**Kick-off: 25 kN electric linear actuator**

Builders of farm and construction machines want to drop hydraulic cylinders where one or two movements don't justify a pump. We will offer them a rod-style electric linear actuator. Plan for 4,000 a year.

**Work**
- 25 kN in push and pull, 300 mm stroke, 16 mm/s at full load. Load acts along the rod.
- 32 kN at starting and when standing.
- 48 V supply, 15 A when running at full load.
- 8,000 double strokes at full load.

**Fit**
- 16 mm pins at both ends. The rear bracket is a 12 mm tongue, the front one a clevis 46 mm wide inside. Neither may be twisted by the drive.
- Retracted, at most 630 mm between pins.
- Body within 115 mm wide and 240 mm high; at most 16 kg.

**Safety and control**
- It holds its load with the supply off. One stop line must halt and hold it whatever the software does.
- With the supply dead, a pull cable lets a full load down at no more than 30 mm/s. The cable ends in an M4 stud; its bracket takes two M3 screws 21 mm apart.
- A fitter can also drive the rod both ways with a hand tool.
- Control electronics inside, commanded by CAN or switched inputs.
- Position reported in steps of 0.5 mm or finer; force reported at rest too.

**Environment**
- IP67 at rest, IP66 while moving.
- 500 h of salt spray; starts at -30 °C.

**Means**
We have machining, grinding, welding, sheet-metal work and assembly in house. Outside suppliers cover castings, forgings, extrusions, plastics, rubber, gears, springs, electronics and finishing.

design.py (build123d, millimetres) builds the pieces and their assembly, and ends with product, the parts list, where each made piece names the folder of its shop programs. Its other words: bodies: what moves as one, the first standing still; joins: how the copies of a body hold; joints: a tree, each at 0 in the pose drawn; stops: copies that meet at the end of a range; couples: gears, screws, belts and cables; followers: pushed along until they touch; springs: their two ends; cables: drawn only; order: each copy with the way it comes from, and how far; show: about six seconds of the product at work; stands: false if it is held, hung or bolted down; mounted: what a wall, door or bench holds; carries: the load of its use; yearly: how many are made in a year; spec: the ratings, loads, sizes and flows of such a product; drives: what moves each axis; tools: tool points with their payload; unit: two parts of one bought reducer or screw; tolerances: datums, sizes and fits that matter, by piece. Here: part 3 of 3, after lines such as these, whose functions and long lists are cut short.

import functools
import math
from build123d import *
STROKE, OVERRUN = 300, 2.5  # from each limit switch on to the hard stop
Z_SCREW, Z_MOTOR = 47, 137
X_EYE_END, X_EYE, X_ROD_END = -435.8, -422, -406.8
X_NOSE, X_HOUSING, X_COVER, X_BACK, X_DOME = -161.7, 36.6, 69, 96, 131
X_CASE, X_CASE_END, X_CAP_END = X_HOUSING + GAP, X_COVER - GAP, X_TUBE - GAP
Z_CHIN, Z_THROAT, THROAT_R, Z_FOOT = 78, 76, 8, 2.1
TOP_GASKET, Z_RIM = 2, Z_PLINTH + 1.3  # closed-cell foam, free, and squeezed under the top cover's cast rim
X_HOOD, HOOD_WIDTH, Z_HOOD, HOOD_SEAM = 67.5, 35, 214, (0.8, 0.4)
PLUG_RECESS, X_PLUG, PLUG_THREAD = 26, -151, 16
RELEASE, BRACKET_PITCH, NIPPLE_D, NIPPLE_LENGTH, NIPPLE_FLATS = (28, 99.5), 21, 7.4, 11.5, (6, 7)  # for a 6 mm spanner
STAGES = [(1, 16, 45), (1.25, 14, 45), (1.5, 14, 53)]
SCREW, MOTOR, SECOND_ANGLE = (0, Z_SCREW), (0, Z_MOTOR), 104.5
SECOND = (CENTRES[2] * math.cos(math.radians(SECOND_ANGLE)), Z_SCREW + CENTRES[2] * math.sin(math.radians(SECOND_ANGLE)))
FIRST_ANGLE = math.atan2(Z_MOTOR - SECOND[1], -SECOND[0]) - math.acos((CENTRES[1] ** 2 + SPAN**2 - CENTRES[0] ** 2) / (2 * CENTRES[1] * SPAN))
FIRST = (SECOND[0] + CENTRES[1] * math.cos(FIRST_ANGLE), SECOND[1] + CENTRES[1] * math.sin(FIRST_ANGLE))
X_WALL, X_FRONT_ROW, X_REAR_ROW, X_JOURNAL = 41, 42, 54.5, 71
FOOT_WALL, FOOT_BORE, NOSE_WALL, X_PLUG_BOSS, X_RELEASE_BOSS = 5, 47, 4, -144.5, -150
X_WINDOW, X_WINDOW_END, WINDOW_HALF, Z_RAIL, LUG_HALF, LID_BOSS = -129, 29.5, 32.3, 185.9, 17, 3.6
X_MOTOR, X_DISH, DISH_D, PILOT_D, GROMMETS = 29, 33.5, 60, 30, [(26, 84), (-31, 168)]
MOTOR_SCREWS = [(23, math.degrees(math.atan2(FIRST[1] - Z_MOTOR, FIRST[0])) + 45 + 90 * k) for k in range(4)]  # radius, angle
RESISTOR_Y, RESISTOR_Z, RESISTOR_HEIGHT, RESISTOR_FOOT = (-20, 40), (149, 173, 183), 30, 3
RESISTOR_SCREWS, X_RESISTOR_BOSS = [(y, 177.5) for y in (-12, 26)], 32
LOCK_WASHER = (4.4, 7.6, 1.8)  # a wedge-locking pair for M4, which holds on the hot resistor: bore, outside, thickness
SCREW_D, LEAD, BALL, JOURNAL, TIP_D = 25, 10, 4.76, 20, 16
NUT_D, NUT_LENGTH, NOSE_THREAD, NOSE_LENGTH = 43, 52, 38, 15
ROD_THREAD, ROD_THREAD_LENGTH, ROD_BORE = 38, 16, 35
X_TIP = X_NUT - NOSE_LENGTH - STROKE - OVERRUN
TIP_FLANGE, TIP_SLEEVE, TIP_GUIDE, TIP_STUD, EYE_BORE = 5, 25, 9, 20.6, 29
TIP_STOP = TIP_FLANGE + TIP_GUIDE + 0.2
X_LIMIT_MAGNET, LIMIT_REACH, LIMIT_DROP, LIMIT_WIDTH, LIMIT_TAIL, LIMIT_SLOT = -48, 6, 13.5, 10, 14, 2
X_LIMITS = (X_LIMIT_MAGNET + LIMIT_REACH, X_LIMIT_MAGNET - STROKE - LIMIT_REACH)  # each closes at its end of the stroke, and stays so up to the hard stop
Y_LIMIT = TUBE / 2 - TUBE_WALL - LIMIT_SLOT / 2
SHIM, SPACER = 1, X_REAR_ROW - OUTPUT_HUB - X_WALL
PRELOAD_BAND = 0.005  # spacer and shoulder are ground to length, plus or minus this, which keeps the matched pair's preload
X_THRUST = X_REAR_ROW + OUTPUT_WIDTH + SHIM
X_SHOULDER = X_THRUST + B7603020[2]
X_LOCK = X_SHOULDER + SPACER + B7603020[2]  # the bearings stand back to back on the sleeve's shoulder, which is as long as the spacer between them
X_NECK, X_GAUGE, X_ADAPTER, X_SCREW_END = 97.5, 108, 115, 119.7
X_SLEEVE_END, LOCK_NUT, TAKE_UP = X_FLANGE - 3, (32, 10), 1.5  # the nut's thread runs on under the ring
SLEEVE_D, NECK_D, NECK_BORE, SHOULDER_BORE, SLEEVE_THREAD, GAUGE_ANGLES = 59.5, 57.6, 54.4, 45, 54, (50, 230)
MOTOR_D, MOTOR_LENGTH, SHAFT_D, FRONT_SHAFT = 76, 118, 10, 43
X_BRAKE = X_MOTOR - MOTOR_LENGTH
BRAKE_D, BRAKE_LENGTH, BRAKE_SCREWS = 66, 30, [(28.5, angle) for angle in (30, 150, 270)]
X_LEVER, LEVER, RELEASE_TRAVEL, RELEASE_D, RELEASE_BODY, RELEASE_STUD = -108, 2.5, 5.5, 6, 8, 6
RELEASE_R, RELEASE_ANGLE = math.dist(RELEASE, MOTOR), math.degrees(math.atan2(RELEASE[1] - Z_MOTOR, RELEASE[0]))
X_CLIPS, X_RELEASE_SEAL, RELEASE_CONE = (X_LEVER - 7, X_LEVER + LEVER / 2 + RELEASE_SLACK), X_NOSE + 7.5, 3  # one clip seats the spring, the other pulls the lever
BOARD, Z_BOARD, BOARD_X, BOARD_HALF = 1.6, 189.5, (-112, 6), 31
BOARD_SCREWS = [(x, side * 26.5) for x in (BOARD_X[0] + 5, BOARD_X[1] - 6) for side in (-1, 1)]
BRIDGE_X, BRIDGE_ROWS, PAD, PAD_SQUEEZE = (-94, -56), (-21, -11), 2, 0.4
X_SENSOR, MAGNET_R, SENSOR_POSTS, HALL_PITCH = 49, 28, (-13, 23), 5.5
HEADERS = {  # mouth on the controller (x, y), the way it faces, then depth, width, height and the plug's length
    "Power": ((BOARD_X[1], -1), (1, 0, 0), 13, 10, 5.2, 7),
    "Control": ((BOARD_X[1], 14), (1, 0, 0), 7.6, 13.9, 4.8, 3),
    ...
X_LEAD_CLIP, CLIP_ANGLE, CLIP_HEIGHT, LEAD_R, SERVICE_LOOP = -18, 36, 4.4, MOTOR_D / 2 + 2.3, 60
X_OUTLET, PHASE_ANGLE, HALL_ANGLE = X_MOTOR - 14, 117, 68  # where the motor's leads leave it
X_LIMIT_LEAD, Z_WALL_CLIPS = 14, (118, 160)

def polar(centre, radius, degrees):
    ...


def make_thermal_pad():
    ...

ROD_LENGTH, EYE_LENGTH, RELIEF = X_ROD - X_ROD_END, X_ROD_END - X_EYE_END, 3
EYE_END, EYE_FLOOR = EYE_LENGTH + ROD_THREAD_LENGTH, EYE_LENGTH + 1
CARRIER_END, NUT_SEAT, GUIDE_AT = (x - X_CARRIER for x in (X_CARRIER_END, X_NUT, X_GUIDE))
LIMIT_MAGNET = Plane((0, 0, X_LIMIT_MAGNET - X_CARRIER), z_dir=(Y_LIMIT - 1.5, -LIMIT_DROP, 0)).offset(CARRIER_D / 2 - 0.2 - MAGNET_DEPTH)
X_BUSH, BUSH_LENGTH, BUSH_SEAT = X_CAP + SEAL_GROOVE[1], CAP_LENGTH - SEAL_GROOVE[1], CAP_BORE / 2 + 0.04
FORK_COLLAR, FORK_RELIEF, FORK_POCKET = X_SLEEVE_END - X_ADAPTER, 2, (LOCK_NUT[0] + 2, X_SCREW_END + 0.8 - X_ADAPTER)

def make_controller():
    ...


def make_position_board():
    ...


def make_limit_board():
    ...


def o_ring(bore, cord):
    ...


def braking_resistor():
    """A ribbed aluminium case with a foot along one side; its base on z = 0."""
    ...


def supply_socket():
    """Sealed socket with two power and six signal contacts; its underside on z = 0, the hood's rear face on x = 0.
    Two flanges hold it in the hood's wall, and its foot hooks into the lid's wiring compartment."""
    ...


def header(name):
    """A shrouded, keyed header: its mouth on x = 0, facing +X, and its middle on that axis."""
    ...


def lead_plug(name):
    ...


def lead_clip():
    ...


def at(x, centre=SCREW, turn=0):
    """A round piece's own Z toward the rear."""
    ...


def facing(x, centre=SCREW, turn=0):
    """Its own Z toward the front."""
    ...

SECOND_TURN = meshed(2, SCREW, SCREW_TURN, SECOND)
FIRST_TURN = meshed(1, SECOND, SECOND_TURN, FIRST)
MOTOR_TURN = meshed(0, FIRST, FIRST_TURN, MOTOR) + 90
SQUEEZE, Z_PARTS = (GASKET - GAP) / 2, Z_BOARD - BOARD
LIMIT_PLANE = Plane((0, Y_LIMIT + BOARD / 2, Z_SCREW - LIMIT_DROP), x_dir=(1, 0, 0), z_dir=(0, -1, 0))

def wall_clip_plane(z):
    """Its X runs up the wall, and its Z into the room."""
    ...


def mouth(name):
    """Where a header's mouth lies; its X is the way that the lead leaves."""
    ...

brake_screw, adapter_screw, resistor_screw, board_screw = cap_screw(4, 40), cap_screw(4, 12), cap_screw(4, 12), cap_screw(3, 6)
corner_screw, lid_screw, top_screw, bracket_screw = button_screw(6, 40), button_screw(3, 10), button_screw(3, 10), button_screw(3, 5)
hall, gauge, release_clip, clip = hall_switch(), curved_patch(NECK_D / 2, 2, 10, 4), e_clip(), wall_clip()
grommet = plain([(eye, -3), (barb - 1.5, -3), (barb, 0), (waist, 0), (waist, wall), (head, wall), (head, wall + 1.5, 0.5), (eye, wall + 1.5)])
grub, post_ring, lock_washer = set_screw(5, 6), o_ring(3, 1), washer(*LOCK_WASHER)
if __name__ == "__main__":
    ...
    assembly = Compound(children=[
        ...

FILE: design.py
        *[at(x, RELEASE, RELEASE_ANGLE + 180) * release_clip for x in X_CLIPS],  # Release clip
        at(X_RELEASE_SEAL, RELEASE) * o_ring(4.5, 1),  # Release O-ring-1
        *[facing(X_NOSE, (RELEASE[0] + side * BRACKET_PITCH / 2, RELEASE[1])) * bracket_screw for side in (-1, 1)],  # Bracket screw
        Location((0, 0, Z_BOARD), (180, 0, 0)) * make_controller(),  # Controller-1
        Location((sum(BRIDGE_X) / 2, sum(BRIDGE_ROWS) / 2, Z_BOARD)) * make_thermal_pad(),  # Thermal pad-1
        at(X_SENSOR, (MAGNET_R, Z_SCREW)) * make_position_board(),  # Position board-1
        *[at(X_SENSOR + BOARD, (MAGNET_R, Z_SCREW + side * HALL_PITCH / 2)) * hall for side in (-1, 1)],  # Hall switch
        LIMIT_PLANE.location * make_limit_board(),  # Limit board-1
        *[LIMIT_PLANE.location * Pos(x, 0, BOARD) * hall for x in X_LIMITS],  # Limit switch
        at(X_WALL, (0, 0)) * braking_resistor(),  # Braking resistor-1
        *[at(X_WALL + RESISTOR_FOOT, p) * lock_washer for p in RESISTOR_SCREWS],  # Lock washer
        *[at(X_WALL + RESISTOR_FOOT + LOCK_WASHER[2], p) * resistor_screw for p in RESISTOR_SCREWS],  # Resistor screw
        *[Location((x, y, Z_PARTS), (180, 0, 0)) * board_screw for x, y in BOARD_SCREWS],  # Board screw
        *[at(X_SENSOR + BOARD, (MAGNET_R, Z_SCREW + z)) * board_screw for z in SENSOR_POSTS],  # Board screw
        Location((X_HOOD, 0, Z_RIM)) * supply_socket(),  # Supply socket-1
        mouth("Power") * header("Power"),  # Power header-1
        mouth("Power") * lead_plug("Power"),  # Power plug-1
        mouth("Control") * header("Control"),  # Control header-1
        mouth("Control") * lead_plug("Control"),  # Control plug-1
        mouth("Phase") * header("Phase"),  # Phase header-1
        mouth("Phase") * lead_plug("Phase"),  # Phase plug-1
        mouth("Brake") * header("Brake"),  # Brake header-1
        mouth("Brake") * lead_plug("Brake"),  # Brake plug-1
        mouth("Hall") * header("Hall"),  # Hall header-1
        mouth("Hall") * lead_plug("Hall"),  # Hall plug-1
        mouth("Resistor") * header("Resistor"),  # Resistor header-1
        mouth("Resistor") * lead_plug("Resistor"),  # Resistor plug-1
        mouth("Sensor") * header("Sensor"),  # Sensor header-1
        mouth("Sensor") * lead_plug("Sensor"),  # Sensor plug-1
        mouth("Limit") * header("Limit"),  # Limit header-1
        mouth("Limit") * lead_plug("Limit"),  # Limit plug-1
        mouth("Gauge") * header("Gauge"),  # Gauge header-1
        mouth("Gauge") * lead_plug("Gauge"),  # Gauge plug-1
        *[at(X_CASE, p) * grommet for p in GROMMETS],  # Grommet
        at(X_LEAD_CLIP, MOTOR, CLIP_ANGLE) * lead_clip(),  # Lead clip-1
        *[wall_clip_plane(z).location * clip for z in Z_WALL_CLIPS],  # Wall clip
    ])


# ---- The product
def copies(name, count, first=1):
    return [f"{name}-{k}" for k in range(first, first + count)]


def thread(male, d, pitch, z0, z1, centre=(0, 0)):
    return {"male": male, "d": d, "pitch": pitch, "from": [*centre, z0], "to": [*centre, z1]}


def made(folder, material, finish, *threads):
    return {"folder": folder, "material": material, "finish": finish, **({"threads": list(threads)} if threads else {})}


def bought(name, material, finish, grams, *threads):
    return {"bought": name, "material": material, "finish": finish, "grams": grams, **({"threads": list(threads)} if threads else {})}


def put(names, way, travel):
    return {"put": [names] if isinstance(names, str) else names, "from": way, "travel": travel}


def lead(d, colour, *points):
    return {"d": d, "finish": f"{colour} plastic", "through": [["frame", list(place), list(way)] for place, way in points]}


def plugged(name, sideways=0):
    """A lead's last point: the back of its plug."""
    return tuple((mouth(name) * Pos(HEADERS[name][5], sideways, 0)).position), tuple(-v for v in HEADERS[name][1])


def about_turn(x, start, end, way):
    """A half circle at x, from one (y, z) to another, that the lead enters going this way."""
    step = Vector(0, end[0] - start[0], end[1] - start[1])
    return (((x, *start), way), ((x + way[0] * step.length / 2, start[0] + step.Y / 2, start[1] + step.Z / 2), tuple(step.normalized())), ((x, *end), [-v for v in way]))


def from_socket(y, name, sideways):
    """Under the top cover, down through the lid's window and into a plug."""
    z, end = Z_RIM + 3, plugged(name, sideways)
    x, z_end = X_WINDOW_END - 5, end[0][2]
    return ((X_HOOD - 17, y, z), FRONT), ((x + 10.5, y, z), FRONT), ((x, (y + end[0][1]) / 2, (z + z_end) / 2), (0, end[0][1] - y, 0.7 * (z_end - z))), end


def over_brake(angle, name, sideways=0):
    """Forward off the motor, down over the brake, and up and back into a plug."""
    end = plugged(name, sideways)
    return ((X_BRAKE - 2, *polar(MOTOR, LEAD_R, angle)), FRONT), *about_turn(X_WINDOW + 8, polar(MOTOR, BRAKE_D / 2 + 3, angle), end[0][1:], FRONT), end


def from_motor(angle, name, sideways=0):
    """From its outlet along the whole motor."""
    return ((X_OUTLET, *polar(MOTOR, LEAD_R, angle)), FRONT), *over_brake(angle, name, sideways)


def from_brake():
    """Back over the motor in a service loop, and forward again."""
    left, right = 101, 79
    return (((X_BRAKE - 18, *polar(MOTOR, BRAKE_D / 2 + 1.1, left)), REAR), ((X_BRAKE - 2, *polar(MOTOR, LEAD_R, left)), REAR),
            *about_turn(X_BRAKE + SERVICE_LOOP / 3, polar(MOTOR, LEAD_R, left), polar(MOTOR, LEAD_R, right), REAR), *over_brake(right, "Brake"))

def from_position_board():
    """Through the gear case's wall, outside the release rod, up round the motor, forward through the clip, and back in a service loop into a plug."""
    end, x, clip = plugged("Sensor"), X_MOTOR - 7, polar(MOTOR, LEAD_R, CLIP_ANGLE)
    (x_plug, y_plug, z_plug), (y, z) = end[0], GROMMETS[0]
    back = (y_plug - 4.5, z_plug - 8)
    return (((X_SENSOR, y, z), FRONT), ((X_CASE - 3, y, z), FRONT), ((x + 1, y + 7, z + 6), (-0.25, 0.6, 0.76)), ((x, RELEASE[0] + 8, RELEASE[1] + 2), UP),
            *(((x, *polar(MOTOR, LEAD_R, a)), (0, *polar((0, 0), 1, a + 90))) for a in (-10, 15)), ((x - 15, *clip), FRONT),
            *about_turn(x_plug - SERVICE_LOOP, clip, back, FRONT), ((x_plug - 22, *back), REAR), ((x_plug - 8, y_plug - 1, back[1]), (0.99, 0.14, 0)), end)


def from_limit_board():
    """Up the far wall through two clips, forward along it, and back in a service loop into a plug."""
    end, x, z, forward = plugged("Limit"), X_LIMIT_LEAD, Z_SCREW - LIMIT_DROP + 2, (BOARD_HALF + 7, Z_MOTOR + 40)
    (x_plug, y_plug, z_plug), y = end[0], Y_LIMIT + 7
    back = (y_plug, z_plug - 7.5)
    clips = [(tuple(plane.from_local_coords((along, 0, CLIP_HEIGHT / 2))), tuple(plane.x_dir)) for plane in map(wall_clip_plane, Z_WALL_CLIPS) for along in (-5, 5)]
    return (((x, Y_LIMIT + BOARD / 2, z), (0, 1, 0)), ((x, y + 0.6, z + 7), UP), ((x, y - 1.5, Z_THROAT), UP), *clips, ((x - 12, *forward), FRONT),
            *about_turn(x_plug - SERVICE_LOOP, forward, back, FRONT), ((x_plug - 7.5, *back), REAR), end)


def from_resistor():
    """Through the gear case's wall, forward beside the motor, and back in a service loop into a plug."""
    end, (y, z) = plugged("Resistor"), GROMMETS[1]
    back, bend = (y - 2, z + 8), RESISTOR_Y[0] - y
    return (((X_WALL + 2 + bend, RESISTOR_Y[0], z), (0, -1, 0)), ((X_WALL + 2, y, z), FRONT), ((X_MOTOR, y, z), FRONT),
            *about_turn(X_MOTOR - SERVICE_LOOP, (y - 4, z - 6), back, FRONT), *about_turn(end[0][0] + 0.5, back, end[0][1:], REAR), end)


def between_gauges():
    """Half round the sleeve's neck."""
    first, second = GAUGE_ANGLES[0] + 10, GAUGE_ANGLES[1] - 10
    return [((X_GAUGE, *polar(SCREW, NECK_D / 2 + 0.6, a)), (0, *polar((0, 0), 1, a + 90))) for a in range(first, second + 1, 20)]


FRONT, REAR, UP, DOWN = [-1, 0, 0], [1, 0, 0], [0, 0, 1], [0, 0, -1]
OUTWARD = [0, *polar((0, 0), 1, RELEASE_ANGLE)]
BLACK, GEAR_STEEL, A380, NBR = "#38383b paint", "case-hardening steel 16MnCr5", "aluminium A380", "rubber NBR"
STAINLESS, FREE_CUTTING, ACETAL = "stainless steel 304", "stainless steel 303", "acetal (POM)"
MOTOR_NAME = "brushless motor 48 V 550 W, 1.6 Nm at 3300 rpm, 76 mm frame, Hall sensors, two shaft ends"
BRAKE_NAME = "spring-applied holding brake 4 Nm 36 V 12 W with hand release lever"
SCREW_NAME = "rolled ball screw 25 x 10 with machined ends and round nut M38 x 1.5, 29 kN dynamic"
THRUST_NAME = "angular contact thrust ball bearing 7603020, 20 x 52 x 15, 60 degrees, universally matched, 24.5 kN dynamic, 52 kN static"  # with the nut, 10,000 double strokes at full load
CONNECTORS = {"Power": ("XT30PW connector, 2 poles, 15 A", "yellow"), "Phase": ("MR30PW connector, 3 poles, 15 A", "yellow"), "Control": ("JST PH connector, 6 poles", "white"),
              "Brake": ("JST PH connector, 2 poles", "white"), "Hall": ("JST PH connector, 5 poles", "white"), "Sensor": ("JST PH upright connector, 6 poles", "white"),
              "Limit": ("JST PH upright connector, 4 poles", "white"), "Resistor": ("XT30PW connector with its sockets on the board, 2 poles, 15 A", "yellow"),
              "Gauge": ("JST GH connector, 4 poles", "white")}
ON_CONTROLLER = [name for name in CONNECTORS if name != "Gauge"]
EYE = [X_EYE, *SCREW]

product = {
    "name": "Electric linear actuator, 25 kN, 300 mm stroke",
    "yearly": 4000,
    "pieces": {
        "Motor housing": made("motor_housing", A380, BLACK),
        "Gear case": made("gear_case", A380, BLACK),
        "Rear cover": made("rear_cover", A380, BLACK),
        "Lid": made("lid", A380, BLACK),
        "Top cover": made("top_cover", "zinc", BLACK),
        "Front cap": made("front_cap", "zinc", BLACK),
        "Cover tube": made("cover_tube", "aluminium 6063-T6", "#38383b anodised"),
        "Tube gasket": made("tube_gasket", NBR, "grey rubber"),
        "Housing gasket": made("housing_gasket", NBR, "grey rubber"),
        "Cover gasket": made("cover_gasket", NBR, "grey rubber"),
        "Top gasket": made("top_gasket", "foam", "grey rubber"),
        "Rod": made("rod", STAINLESS, "stainless steel", thread(False, ROD_THREAD, 1.5, 0, ROD_THREAD_LENGTH)),
        "Front adapter": made("front_adapter", STAINLESS, "stainless steel", thread(True, ROD_THREAD, 1.5, EYE_END, EYE_LENGTH + RELIEF)),
        "Nut carrier": made("nut_carrier", STAINLESS, "stainless steel", thread(False, NOSE_THREAD, 1.5, NUT_SEAT, NUT_SEAT - NOSE_LENGTH)),
        "Guide key": made("guide_key", ACETAL, "white plastic"),
        "Rod bush": made("rod_bush", ACETAL, "white plastic"),
        "Tip guide": made("tip_guide", ACETAL, "white plastic"),
        "Tip stop": made("tip_stop", "alloy steel 42CrMo4", "steel"),
        "Stop collar": made("stop_collar", "alloy steel 42CrMo4", "steel"),
        "Spacer": made("spacer", "alloy steel 42CrMo4", "steel"),
        "Force sleeve": made("force_sleeve", "alloy steel 42CrMo4", "steel", thread(False, SLEEVE_THREAD, 1, X_SLEEVE_END - X_THRUST, X_ADAPTER - X_THRUST)),
        "Rear adapter": made("rear_adapter", "alloy steel 42CrMo4", "zinc steel", thread(True, SLEEVE_THREAD, 1, 0, FORK_COLLAR - FORK_RELIEF)),
        "Output gear": made("output_gear", GEAR_STEEL, "steel"),
        "Second pinion shaft": made("second_shaft", GEAR_STEEL, "steel"),
        "Second gear wheel": made("second_wheel", GEAR_STEEL, "steel"),
        "First pinion shaft": made("first_shaft", GEAR_STEEL, "steel"),
        "First gear wheel": made("first_wheel", GEAR_STEEL, "steel"),
        "Motor pinion": made("motor_pinion", GEAR_STEEL, "steel"),
        "Manual drive socket": made("manual_socket", "steel C45", "zinc steel"),
        "Release rod": made("release_rod", FREE_CUTTING, "stainless steel", thread(True, 4, 0.7, 0, RELEASE_STUD - 1.5)),
        "Release nipple": made("release_nipple", FREE_CUTTING, "stainless steel", thread(False, 4, 0.7, 0, NIPPLE_LENGTH)),
        "Release spring": made("release_spring", STAINLESS, "stainless steel"),
        "Controller": made("controller", "FR4", "green plastic"),
        "Position board": made("position_board", "FR4", "green plastic"),
        "Limit board": made("limit_board", "FR4", "green plastic"),
        "Thermal pad": made("thermal_pad", "silicone", "#7fa6c9 rubber"),
        "Motor stator": bought(MOTOR_NAME, "steel", "dark grey paint", 1800, *(thread(False, 5, 0.8, MOTOR_LENGTH, MOTOR_LENGTH - 10, polar((0, 0), *p)) for p in MOTOR_SCREWS),
                               *(thread(False, 4, 0.7, 0, 11, polar((0, 0), *p)) for p in BRAKE_SCREWS)),
        "Motor rotor": bought(MOTOR_NAME, "steel", "steel", 750),
        "Brake body": bought(BRAKE_NAME, "steel", "zinc steel", 520),
        "Brake disc": bought(BRAKE_NAME, "steel", "brown plastic", 45),
        "Brake lever": bought(BRAKE_NAME, "steel", "zinc steel", 22),
        "Ball screw": bought(SCREW_NAME, "hardened steel", "steel", 1530, thread(True, TIP_D, 2, 3 - TIP_STOP, -TIP_STOP - TIP_STUD),
                             thread(True, JOURNAL, 1, X_LOCK - TAKE_UP - X_TIP, X_SCREW_END - X_TIP)),
        "Ball nut": bought(SCREW_NAME, "hardened steel", "steel", 430, thread(True, NOSE_THREAD, 1.5, 0, -NOSE_LENGTH)),
        "Thrust bearing inner": bought(THRUST_NAME, "bearing steel", "steel", 55),
        "Thrust bearing outer": bought(THRUST_NAME, "bearing steel", "steel", 115),
        **{f"{name} bearing {side}": {"bought": f"BEARING {number}"} for name, number in (("Steady", 6805), ("Second", 6000), ("First", 608)) for side in ("inner", "outer")},
        "Lock nut": bought("precision bearing nut ZM20, M20 x 1, 69 kN", "steel", "blackened steel", 36, thread(False, JOURNAL, 1, 0, LOCK_NUT[1])),
        "Shim": bought("shim ring DIN 988 20 x 28 x 1", "spring steel", "steel", 2.4),
        "Output key": bought("parallel key DIN 6885 A 6 x 6 x 18", "steel", "steel", 4.7),
        "Second key": bought("parallel key DIN 6885 A 5 x 5 x 10", "steel", "steel", 1.8),
        "First key": bought("parallel key DIN 6885 A 4 x 4 x 10", "steel", "steel", 1.2),
        "Motor key": bought("parallel key DIN 6885 A 2 x 2 x 8", "steel", "steel", 0.2),
        "Wiper": bought("snap-in rod wiper 1 3/4 x 2 inch, polyurethane", "TPU", "black rubber", 2.5),
        "Rod seal": bought("rod U-cup seal 1 3/4 x 2 x 1/4 inch, polyurethane", "TPU", "black rubber", 3),
        "Lid gasket": bought("O-ring 143 x 1.5, NBR 60 Shore, laid in an oblong groove", NBR, "black rubber", 1),
        "Plug": bought("blanking plug M16 x 1.5 with hexagon socket", "PA6", "black plastic", 3, thread(True, PLUG_THREAD, 1.5, 0, -7)),
        "Vent": bought("membrane vent M12 x 1.5, IP69K", "PA6", "black plastic", 2, thread(True, 12, 1.5, 0, -7)),
        "Hall switch": bought("unipolar Hall switch DRV5023AJ, 6.9 mT, SOT-23", "epoxy", "black plastic", 0.01),
        "Limit switch": bought("Hall switch DRV5033AJ, 6.9 mT, SOT-23", "epoxy", "black plastic", 0.01),
        "Strain gauge": bought("strain gauge T-rosette, half bridge 350 ohm, potted", "epoxy", "orange plastic", 0.2),
        "Braking resistor": bought("aluminium-clad braking resistor 5.6 ohm, 7 kJ a pulse", "aluminium 6063-T6", "aluminium", 130),
        "Supply socket": bought("sealed flanged socket IP67, 2 x 25 A and 6 signal contacts", "PA6-GF30", "black plastic", 8),
        "Grommet": bought("slit push-in rubber grommet, 4 mm bore, for a 12 mm hole in a 4 mm wall", NBR, "black rubber", 0.5),
        "Wall clip": bought("self-adhesive cable clip for one lead", "PA6", "white plastic", 0.3),
        "Lead clip": bought("self-adhesive cable clip with a hollow back", "PA6", "white plastic", 0.8),
        **{f"{name} {half}": bought(kind, "PA6", f"{colour} plastic", 1) for name, (kind, colour) in CONNECTORS.items() for half in ("header", "plug")},
        "Dowel": {"bought": "ISO2338 4x45"},
        "Tube dowel": {"bought": "ISO2338 3x12"},
        "Long bolt": {"bought": "ISO4762 M5x70", "finish": "stainless steel"},
        "Short bolt": {"bought": "ISO4762 M5x40", "finish": "stainless steel"},
        "Tube screw": {"bought": "ISO4762 M6x20"},
        "Motor screw": {"bought": "ISO4762 M5x12"},
        "Brake screw": {"bought": "ISO4762 M4x40"},
        "Adapter screw": {"bought": "ISO4762 M4x12", "finish": "stainless steel"},
        "Resistor screw": {"bought": "ISO4762 M4x12"},
        "Board screw": {"bought": "ISO4762 M3x6"},
        "Cap screw": {"bought": "ISO7380 M6x40", "finish": "stainless steel"},
        "Lid screw": {"bought": "ISO7380 M3x10", "finish": "stainless steel"},
        "Top cover screw": {"bought": "ISO7380 M3x10", "finish": "stainless steel"},
        "Bracket screw": {"bought": "ISO7380 M3x5", "finish": "stainless steel"},
        "Set screw": {"bought": "ISO4026 M5x6"},
        "Sealing washer": bought("bonded seal M4, 4.1 x 7.2 x 1", "stainless steel", "stainless steel", 0.2),
        "Lock washer": bought("wedge-locking washer pair DIN 25201-4 for M4, 4.4 x 7.6 x 1.8", "hardened steel", "zinc steel", 0.4),
        "Tip nut": {"bought": "ISO7040 M16"},
        "Release clip": {"bought": "DIN6799 6"},
        "Magnet": {"bought": "MAGNET 6x3"},
        "Plug O-ring": {"bought": "ORING 16x1.5"},
        "Vent O-ring": {"bought": "ORING 12x1.5"},
        "Top screw O-ring": {"bought": "ORING 3x1"},
        "Adapter O-ring": {"bought": "ORING 32x1.5"},
        "Release O-ring": {"bought": "ORING 4.5x1"},
    },
    "bodies": {
        "frame": ["Motor housing-1"],
        "rod": ["Rod-1", "Front adapter-1", "Nut carrier-1", "Ball nut-1", "Set screw-2", "Magnet-9", *copies("Guide key", 4)],
        "screw": ["Ball screw-1", "Tip stop-1", "Tip guide-1", "Tip nut-1", "Stop collar-1", "Steady bearing inner-1", *copies("Spacer", 2), "Output gear-1",
                  "Output key-1", *copies("Magnet", 8), "Shim-1", *copies("Thrust bearing inner", 2), "Lock nut-1"],
        "second shaft": ["Second pinion shaft-1", "Second gear wheel-1", "Second key-1", *copies("Second bearing inner", 2)],
        "first shaft": ["First pinion shaft-1", "First gear wheel-1", "First key-1", *copies("First bearing inner", 2)],
        "rotor": ["Motor rotor-1", "Motor pinion-1", "Motor key-1", "Brake disc-1", "Manual drive socket-1", "Set screw-1"],
        "release": ["Release rod-1", "Release nipple-1", *copies("Release clip", 2), "Release O-ring-1"],
        "brake lever": ["Brake lever-1"],
    },
    # Every screw and every fine thread is tightened on its shoulder with a locking and sealing compound, which no join lists
    "joins": [
        ["Front adapter-1", "Rod-1", "weld"],  # the thread carries the load; a TIG seam locks and seals it
        ["Nut carrier-1", "Rod-1", "weld"],  # an orbital TIG butt seam, through to the spigot and dressed flush: 77 MPa at 32 kN; its filler isn't drawn
        ["Rod bush-1", "Front cap-1", "press"],
        *[[name, "Nut carrier-1", "press"] for name in copies("Guide key", 4)],  # in the tube, the rails shut them in
        *[[name, "Gear case-1", "press"] for name in copies("Dowel", 2)],
        *[[name, casting, "press"] for first, casting in ((1, "Motor housing-1"), (3, "Front cap-1")) for name in copies("Tube dowel", 2, first)],
        *[[copy, f"{name} pinion shaft-1", "press"] for name in ("First", "Second") for copy in (f"{name} gear wheel-1", *copies(f"{name} bearing inner", 2))],
        ["Steady bearing inner-1", "Stop collar-1", "press"],
        ["Motor pinion-1", "Motor rotor-1", "glue"],  # retaining compound; the key carries the torque
        *[[name, "Output gear-1", "glue"] for name in copies("Magnet", 8)],
        ["Magnet-9", "Nut carrier-1", "glue"],
        *[[name, "Force sleeve-1", "glue"] for name in copies("Strain gauge", 2)],
        ["Lead clip-1", "Motor stator-1", "glue"],
        *[[name, "Motor housing-1", "glue"] for name in copies("Wall clip", 2)],
        ["Supply socket-1", "Top cover-1", "glue"],  # a sealant in the notch; flanges and foot take the pull
        ["Thermal pad-1", "Lid-1", "glue"],  # it clings by its own tack until the board squeezes it
        *[[name, "Position board-1", "solder"] for name in (*copies("Hall switch", 2), "Gauge header-1")],
        *[[name, "Limit board-1", "solder"] for name in copies("Limit switch", 2)],
        *[[f"{name} header-1", "Controller-1", "solder"] for name in ON_CONTROLLER],
    ],
    "joints": [
        {"name": "stroke", "type": "slide", "on": "frame", "moves": "rod", "at": [X_BUSH, *SCREW], "axis": FRONT, "range": [-OVERRUN, STROKE + OVERRUN]},
        {"name": "screw", "type": "hinge", "on": "frame", "moves": "screw", "at": [X_THRUST, *SCREW], "axis": REAR},
        {"name": "second shaft", "type": "hinge", "on": "frame", "moves": "second shaft", "at": [X_REAR_ROW, *SECOND], "axis": REAR},
        {"name": "first shaft", "type": "hinge", "on": "frame", "moves": "first shaft", "at": [X_REAR_ROW, *FIRST], "axis": REAR},
        {"name": "rotor", "type": "hinge", "on": "frame", "moves": "rotor", "at": [X_MOTOR, *MOTOR], "axis": REAR},
        {"name": "release", "type": "slide", "on": "frame", "moves": "release", "at": [X_NOSE, *RELEASE], "axis": FRONT, "range": [0, RELEASE_TRAVEL]},
        {"name": "brake lever", "type": "hinge", "on": "frame", "moves": "brake lever", "at": [X_LEVER, *MOTOR], "axis": [0, *polar((0, 0), 1, RELEASE_ANGLE + 90)], "range": [0, 6]},
    ],
    "stops": [
        {"joint": "stroke", "at": -OVERRUN, "between": ["Ball nut-1", "Stop collar-1"]},
        {"joint": "stroke", "at": STROKE + OVERRUN, "between": ["Ball nut-1", "Tip stop-1"]},
        {"joint": "release", "at": 0, "between": ["Release nipple-1", "Motor housing-1"]},
        {"joint": "release", "at": RELEASE_TRAVEL, "between": ["Release rod-1", "Motor housing-1"]},
    ],
    "couples": [
        {"follows": "screw", "drive": "stroke", "ratio": 360 / LEAD, "between": ["Ball screw-1", "Ball nut-1"], "unit": True},
        {"follows": "second shaft", "drive": "screw", "ratio": -STAGES[2][2] / STAGES[2][1], "between": ["Second pinion shaft-1", "Output gear-1"]},
        {"follows": "first shaft", "drive": "second shaft", "ratio": -STAGES[1][2] / STAGES[1][1], "between": ["First pinion shaft-1", "Second gear wheel-1"]},
        {"follows": "rotor", "drive": "first shaft", "ratio": -STAGES[0][2] / STAGES[0][1], "between": ["Motor pinion-1", "First gear wheel-1"]},
    ],
    "followers": [{"joint": "brake lever", "between": ["Brake lever-1", "Release clip-2"], "toward": -1}],  # the brake's own springs return the lever
    "springs": [{"copy": "Release spring-1", "from": ["frame", [X_RELEASE_BOSS, *RELEASE]], "to": ["release", [X_CLIPS[0], *RELEASE]]}],
    # 1.6 Nm x 34.2 x 0.94 on a 10 mm lead at 90% gives 29 kN before keys and seals, and 3300 rpm gives 16 mm/s; the peak takes 1.8 Nm, for starting only.
    "drives": [{"joint": "stroke", "by": ["Motor stator-1", "Motor rotor-1"], "rated": 25000, "peak": 32000, "speed": 16, "brake": True}],
    "tools": [{"on": "Front adapter-1", "at": EYE, "payload_kg": 2550}],  # along the rod
    # Rails: the link, 48 V 15 A from the host's fuse and contactor, by the supply socket, on six 56 uF hybrid cans (10.8 A of ripple).
    #   ENABLE, 48 V 0.4 A through the host's stop button: it alone feeds the brake coil and, by a 12 V follower, the bridge's gate drivers.
    #   The link can't feed it back, so the stop button turns the bridge off and closes the brake, whatever the load or the processor does.
    #   12 V 0.3 A from the link's step-down converter; 5 V 50 mA (motor Halls) and 3.3 V 120 mA (processor, CAN, sensors) from regulators.
    # Motor: three-phase bridge, by three 1.5 mm2 leads. Its Hall sensors: timer inputs, by a five-core lead.
    # Brake, 36 V 0.33 A: low-side switch, off in reset, by a two-core lead. It is chopped by the link's measured voltage, to 36 V to lift and 18 V to hold.
    #   The coil freewheels while ENABLE is live, and empties into a 24 V clamp for a quick drop when it opens.
    # Braking resistor, 11 A: a comparator switches it across the link at 63 V, by a flat twin lead. It takes the 5.5 kJ of a lowered 25 kN.
    #   It runs on what the motor generates, so with the supply off and the release pulled that load sinks at no more than 26 mm/s.
    #   The hand key winds against the closed brake (5 Nm at most), which holds whenever the hand lets go.
    # Strain gauges: a four-core lead to a plug on the position board. From there one six-core lead takes them to the bridge amplifier, and the counts to a timer.
    # Limit switches: two inputs, which stop the stroke and set the count anew, by a four-core lead.
    # Extend, retract, ENABLE and CAN: by a six-core lead from the supply socket.
    "cables": [
        lead(2.6, "red", *from_socket(-6.8, "Power", 2.5)),
        lead(2.6, "black", *from_socket(-3.4, "Power", -2.5)),
        lead(2.6, "grey", *from_socket(8, "Control", 0)),
        *[lead(2.4, colour, *from_motor(PHASE_ANGLE + 5 * k, "Phase", -3.5 * k)) for k, colour in ((-1, "yellow"), (0, "green"), (1, "blue"))],
        lead(2.4, "grey", *from_motor(HALL_ANGLE, "Hall")),
        lead(2.2, "black", *from_brake()),
        lead(2, "white", *from_resistor()),
        lead(2.4, "grey", *from_position_board()),
        lead(2, "grey", *from_limit_board()),
        lead(1.2, "orange", *(((x, *polar(SCREW, SLEEVE_D / 2 + 0.7, GAUGE_ANGLES[0])), FRONT) for x in (X_GAUGE - 2, X_BACK - 6)),
             ((X_JOURNAL, *HEADERS["Gauge"][0]), FRONT), plugged("Gauge")),
        lead(0.8, "orange", *between_gauges()),
    ],
    "order": [
        {"put": ["Motor housing-1"]},
        put(copies("Tube dowel", 2), FRONT, 15),
        put("Tube gasket-1", FRONT, 170),
        put("Cover tube-1", FRONT, 170),
        put(copies("Tube screw", 4), REAR, 60),
        {"group": "limit board", "steps": [{"put": ["Limit board-1"]}, put(copies("Limit switch", 2), [0, -1, 0], 10)]},
        put("@limit board", REAR, 400),
        *[{"put": [name], "path": [[0, -4, 0], [35, 0, 0]]} for name in copies("Wall clip", 2)],
        {"group": "motor", "steps": [
            {"put": ["Motor stator-1", "Motor rotor-1"]},
            put("Motor key-1", [0, *polar((0, 0), 1, MOTOR_TURN)], 10),
            put("Motor pinion-1", REAR, 20),
            put(["Brake body-1", "Brake disc-1", "Brake lever-1"], FRONT, 50),
            put(copies("Brake screw", 3), FRONT, 60),
            put("Manual drive socket-1", FRONT, 20),
            put("Set screw-1", [0, *polar((0, 0), 1, MOTOR_TURN)], 40),
            put("Lead clip-1", [0, *polar((0, 0), 1, CLIP_ANGLE)], 20)]},
        {"group": "position board", "steps": [{"put": ["Position board-1"]}, put([*copies("Hall switch", 2), "Gauge header-1"], REAR, 10)]},
        {"group": "gear case", "steps": [
            {"put": ["Gear case-1"]},
            put(copies("Dowel", 2), REAR, 50),
            put(copies("Grommet", 2), REAR, 45),
            put("@position board", REAR, 35),
            put(copies("Board screw", 2, 5), REAR, 35),
            put("@motor", FRONT, 45),
            put(copies("Motor screw", 4), REAR, 60),
            put("Braking resistor-1", REAR, 35),
            put(copies("Lock washer", 2), REAR, 40),
            put(copies("Resistor screw", 2), REAR, 40),
            # The rod lies in the lever's eye and the case's slot, which aim it at its hole in the nose and back it while the nipple goes on.
            put("Release rod-1", FRONT, 190),
            put(copies("Release clip", 2), OUTWARD, 20),
            put("Release spring-1", FRONT, 60),
            put("Release O-ring-1", FRONT, 20)]},
        put("Housing gasket-1", REAR, 20),
        put("@gear case", REAR, 215),
        put("Release nipple-1", FRONT, 20),
        put(copies("Bracket screw", 2), FRONT, 25),
        {"group": "rod", "steps": [{"put": ["Rod-1"]}, put("Front adapter-1", FRONT, 20), put("Nut carrier-1", REAR, 15), put("Magnet-9", [0, *tuple(LIMIT_MAGNET.z_dir)[:2]], 10)]},
        {"group": "screw", "steps": [
            {"put": ["Ball screw-1", "Ball nut-1"]},
            put("Tip stop-1", FRONT, 40),
            put("Tip guide-1", FRONT, 35),
            put("Tip nut-1", FRONT, 25),
            put("@rod", FRONT, 385),
            put("Set screw-2", [0, *polar((0, 0), 1, 45)], 20),
            put("Stop collar-1", REAR, 100),
            *[put(f"Guide key-{k + 1}", [0, *polar((0, 0), 1, 90 * k)], 15) for k in range(4)]]},
        put("@screw", FRONT, 480),
        {"group": "cap", "steps": [
            {"put": ["Front cap-1"]},
            put("Wiper-1", FRONT, 10),
            put("Rod seal-1", REAR, 30),
            put("Rod bush-1", REAR, 20),
            put(copies("Tube dowel", 2, 3), REAR, 15),
            put("Tube gasket-2", REAR, 10)]},
        put("@cap", FRONT, 90),
        put(copies("Cap screw", 4), FRONT, 95),
        # Each bearing is pressed on its journal by its inner ring; the outer rings slide into case and cover.
        *[{"group": f"{name} gear", "steps": [
            {"put": [f"{name} pinion shaft-1"]},
            put(f"{name} key-1", [0, *polar((0, 0), 1, turn)], 15),
            put(f"{name} gear wheel-1", way, 30),
            *[put([f"{name} bearing inner-{k}", f"{name} bearing outer-{k}"], end, 15) for k, end in ((1, FRONT), (2, REAR))]]}
          for name, turn, way in (("Second", SECOND_TURN, FRONT), ("First", FIRST_TURN, REAR))],
        {"group": "output gear", "steps": [{"put": ["Output gear-1"]}, put(copies("Magnet", 8), FRONT, 15)]},
        # The three are meshed in a nest, and go in as one set.
        {"group": "gear set", "steps": [
            {"put": ["@Second gear"]},
            put("@First gear", [0, *polar((0, 0), 1, math.degrees(FIRST_ANGLE))], 30),
            put("@output gear", [0, *polar((0, 0), 1, SECOND_ANGLE + 180)], 30)]},
        put(["Steady bearing inner-1", "Steady bearing outer-1"], REAR, 95),
        put("Spacer-1", REAR, 85),
        {"put": ["Output key-1"], "path": [[0, 0, 8], [70, 0, 0]]},
        put("@gear set", REAR, 90),
        put("Shim-1", REAR, 55),
        # The thrust stack goes onto the screw's journal piece by piece, each against the one before.
        put(["Thrust bearing inner-1", "Thrust bearing outer-1"], REAR, 55),
        put("Spacer-2", REAR, 40),
        # The sleeve is first run tight onto its own adapter and marked from the fork's slot; the gauges are glued by that mark, so their lead ends up by its plug.
        {"group": "force sleeve", "steps": [
            {"put": ["Force sleeve-1"]},
            *[put(f"Strain gauge-{k}", [0, *polar((0, 0), 1, angle)], 10) for k, angle in enumerate(GAUGE_ANGLES, 1)]]},
        put("@force sleeve", REAR, 55),
        put(["Thrust bearing inner-2", "Thrust bearing outer-2"], REAR, 35),
        put("Lock nut-1", REAR, 25),
        put("Gauge plug-1", REAR, 15),
        put("Rear adapter-1", REAR, 15),
        put("Adapter O-ring-1", REAR, 40),
        put("Cover gasket-1", REAR, 100),
        {"group": "rear cover", "steps": [{"put": ["Rear cover-1"]}, put("Vent O-ring-1", REAR, 45), put("Vent-1", REAR, 45)]},
        put("@rear cover", REAR, 100),
        put(copies("Long bolt", 6), REAR, 140),
        put(copies("Short bolt", 4), REAR, 110),
        put(copies("Sealing washer", 4), REAR, 40),
        put(copies("Adapter screw", 4), REAR, 50),
        {"group": "controller", "steps": [{"put": ["Controller-1"]}, put([f"{name} header-1" for name in ON_CONTROLLER], DOWN, 15)]},
        {"group": "top cover", "steps": [{"put": ["Top cover-1"]}, put("Supply socket-1", DOWN, 15)]},
        {"group": "lid", "steps": [
            {"put": ["Lid-1"]},
            put("Thermal pad-1", DOWN, 15),
            put("@controller", DOWN, 15),
            put(copies("Board screw", 4), DOWN, 25),
            put("Top gasket-1", UP, 15),
            put(copies("Top screw O-ring", 2), UP, 10),
            put("@top cover", UP, 20),
            put(copies("Top cover screw", 2), UP, 20),
            # The lid lies on its back beside the housing for these: the housing's leads have 140 mm or more of free length.
            *[put(f"{name} plug-1", list(HEADERS[name][1]), 12) for name in ON_CONTROLLER]]},
        put("Lid gasket-1", UP, 15),
        put("@lid", UP, 35),
        put(copies("Lid screw", 8), UP, 25),
        {"group": "plug", "steps": [{"put": ["Plug-1"]}, put("Plug O-ring-1", REAR, 15)]},
        put("@plug", FRONT, 35),
    ],
    "show": [{"move": {"stroke": STROKE}, "seconds": 2.6}, {"move": {"stroke": 0}, "seconds": 2.6}, {"move": {"release": RELEASE_TRAVEL}, "seconds": 0.4}, {"move": {"release": 0}, "seconds": 0.4}],
    "carries": [{"on": ["Front adapter-1"], "newtons": 25000, "way": REAR}],
    "stands": False,
    "mounted": ["Rear adapter-1"],  # the host's second pin, in the front adapter, carries that end as it moves
    "tolerances": {
        name: {"datums": [[radius, 0, z]], "features": [{"at": [radius, 0, z + SPACER], "place": PRELOAD_BAND}]}
        for name, radius, z in (("Spacer", JOURNAL / 2 + 2, 0), ("Force sleeve", SHOULDER_BORE / 2 + 2, X_SHOULDER - X_THRUST))},
    "spec": {
        "grams": 14000, "size": [598, 101, 214], "volts": 48, "watts": 720, "ip": 67,
        "work": [{"drive": "stroke", "by": "motor", "out": "stroke", "travel": STROKE, "newtons": 25000, "rated": 29100}],  # the motor's 1.6 Nm through the gears and the ball screw
        "loads": [{"on": "Front adapter-1", "newtons": 32000, "way": way, "at": EYE} for way in (REAR, FRONT)],
    },
}
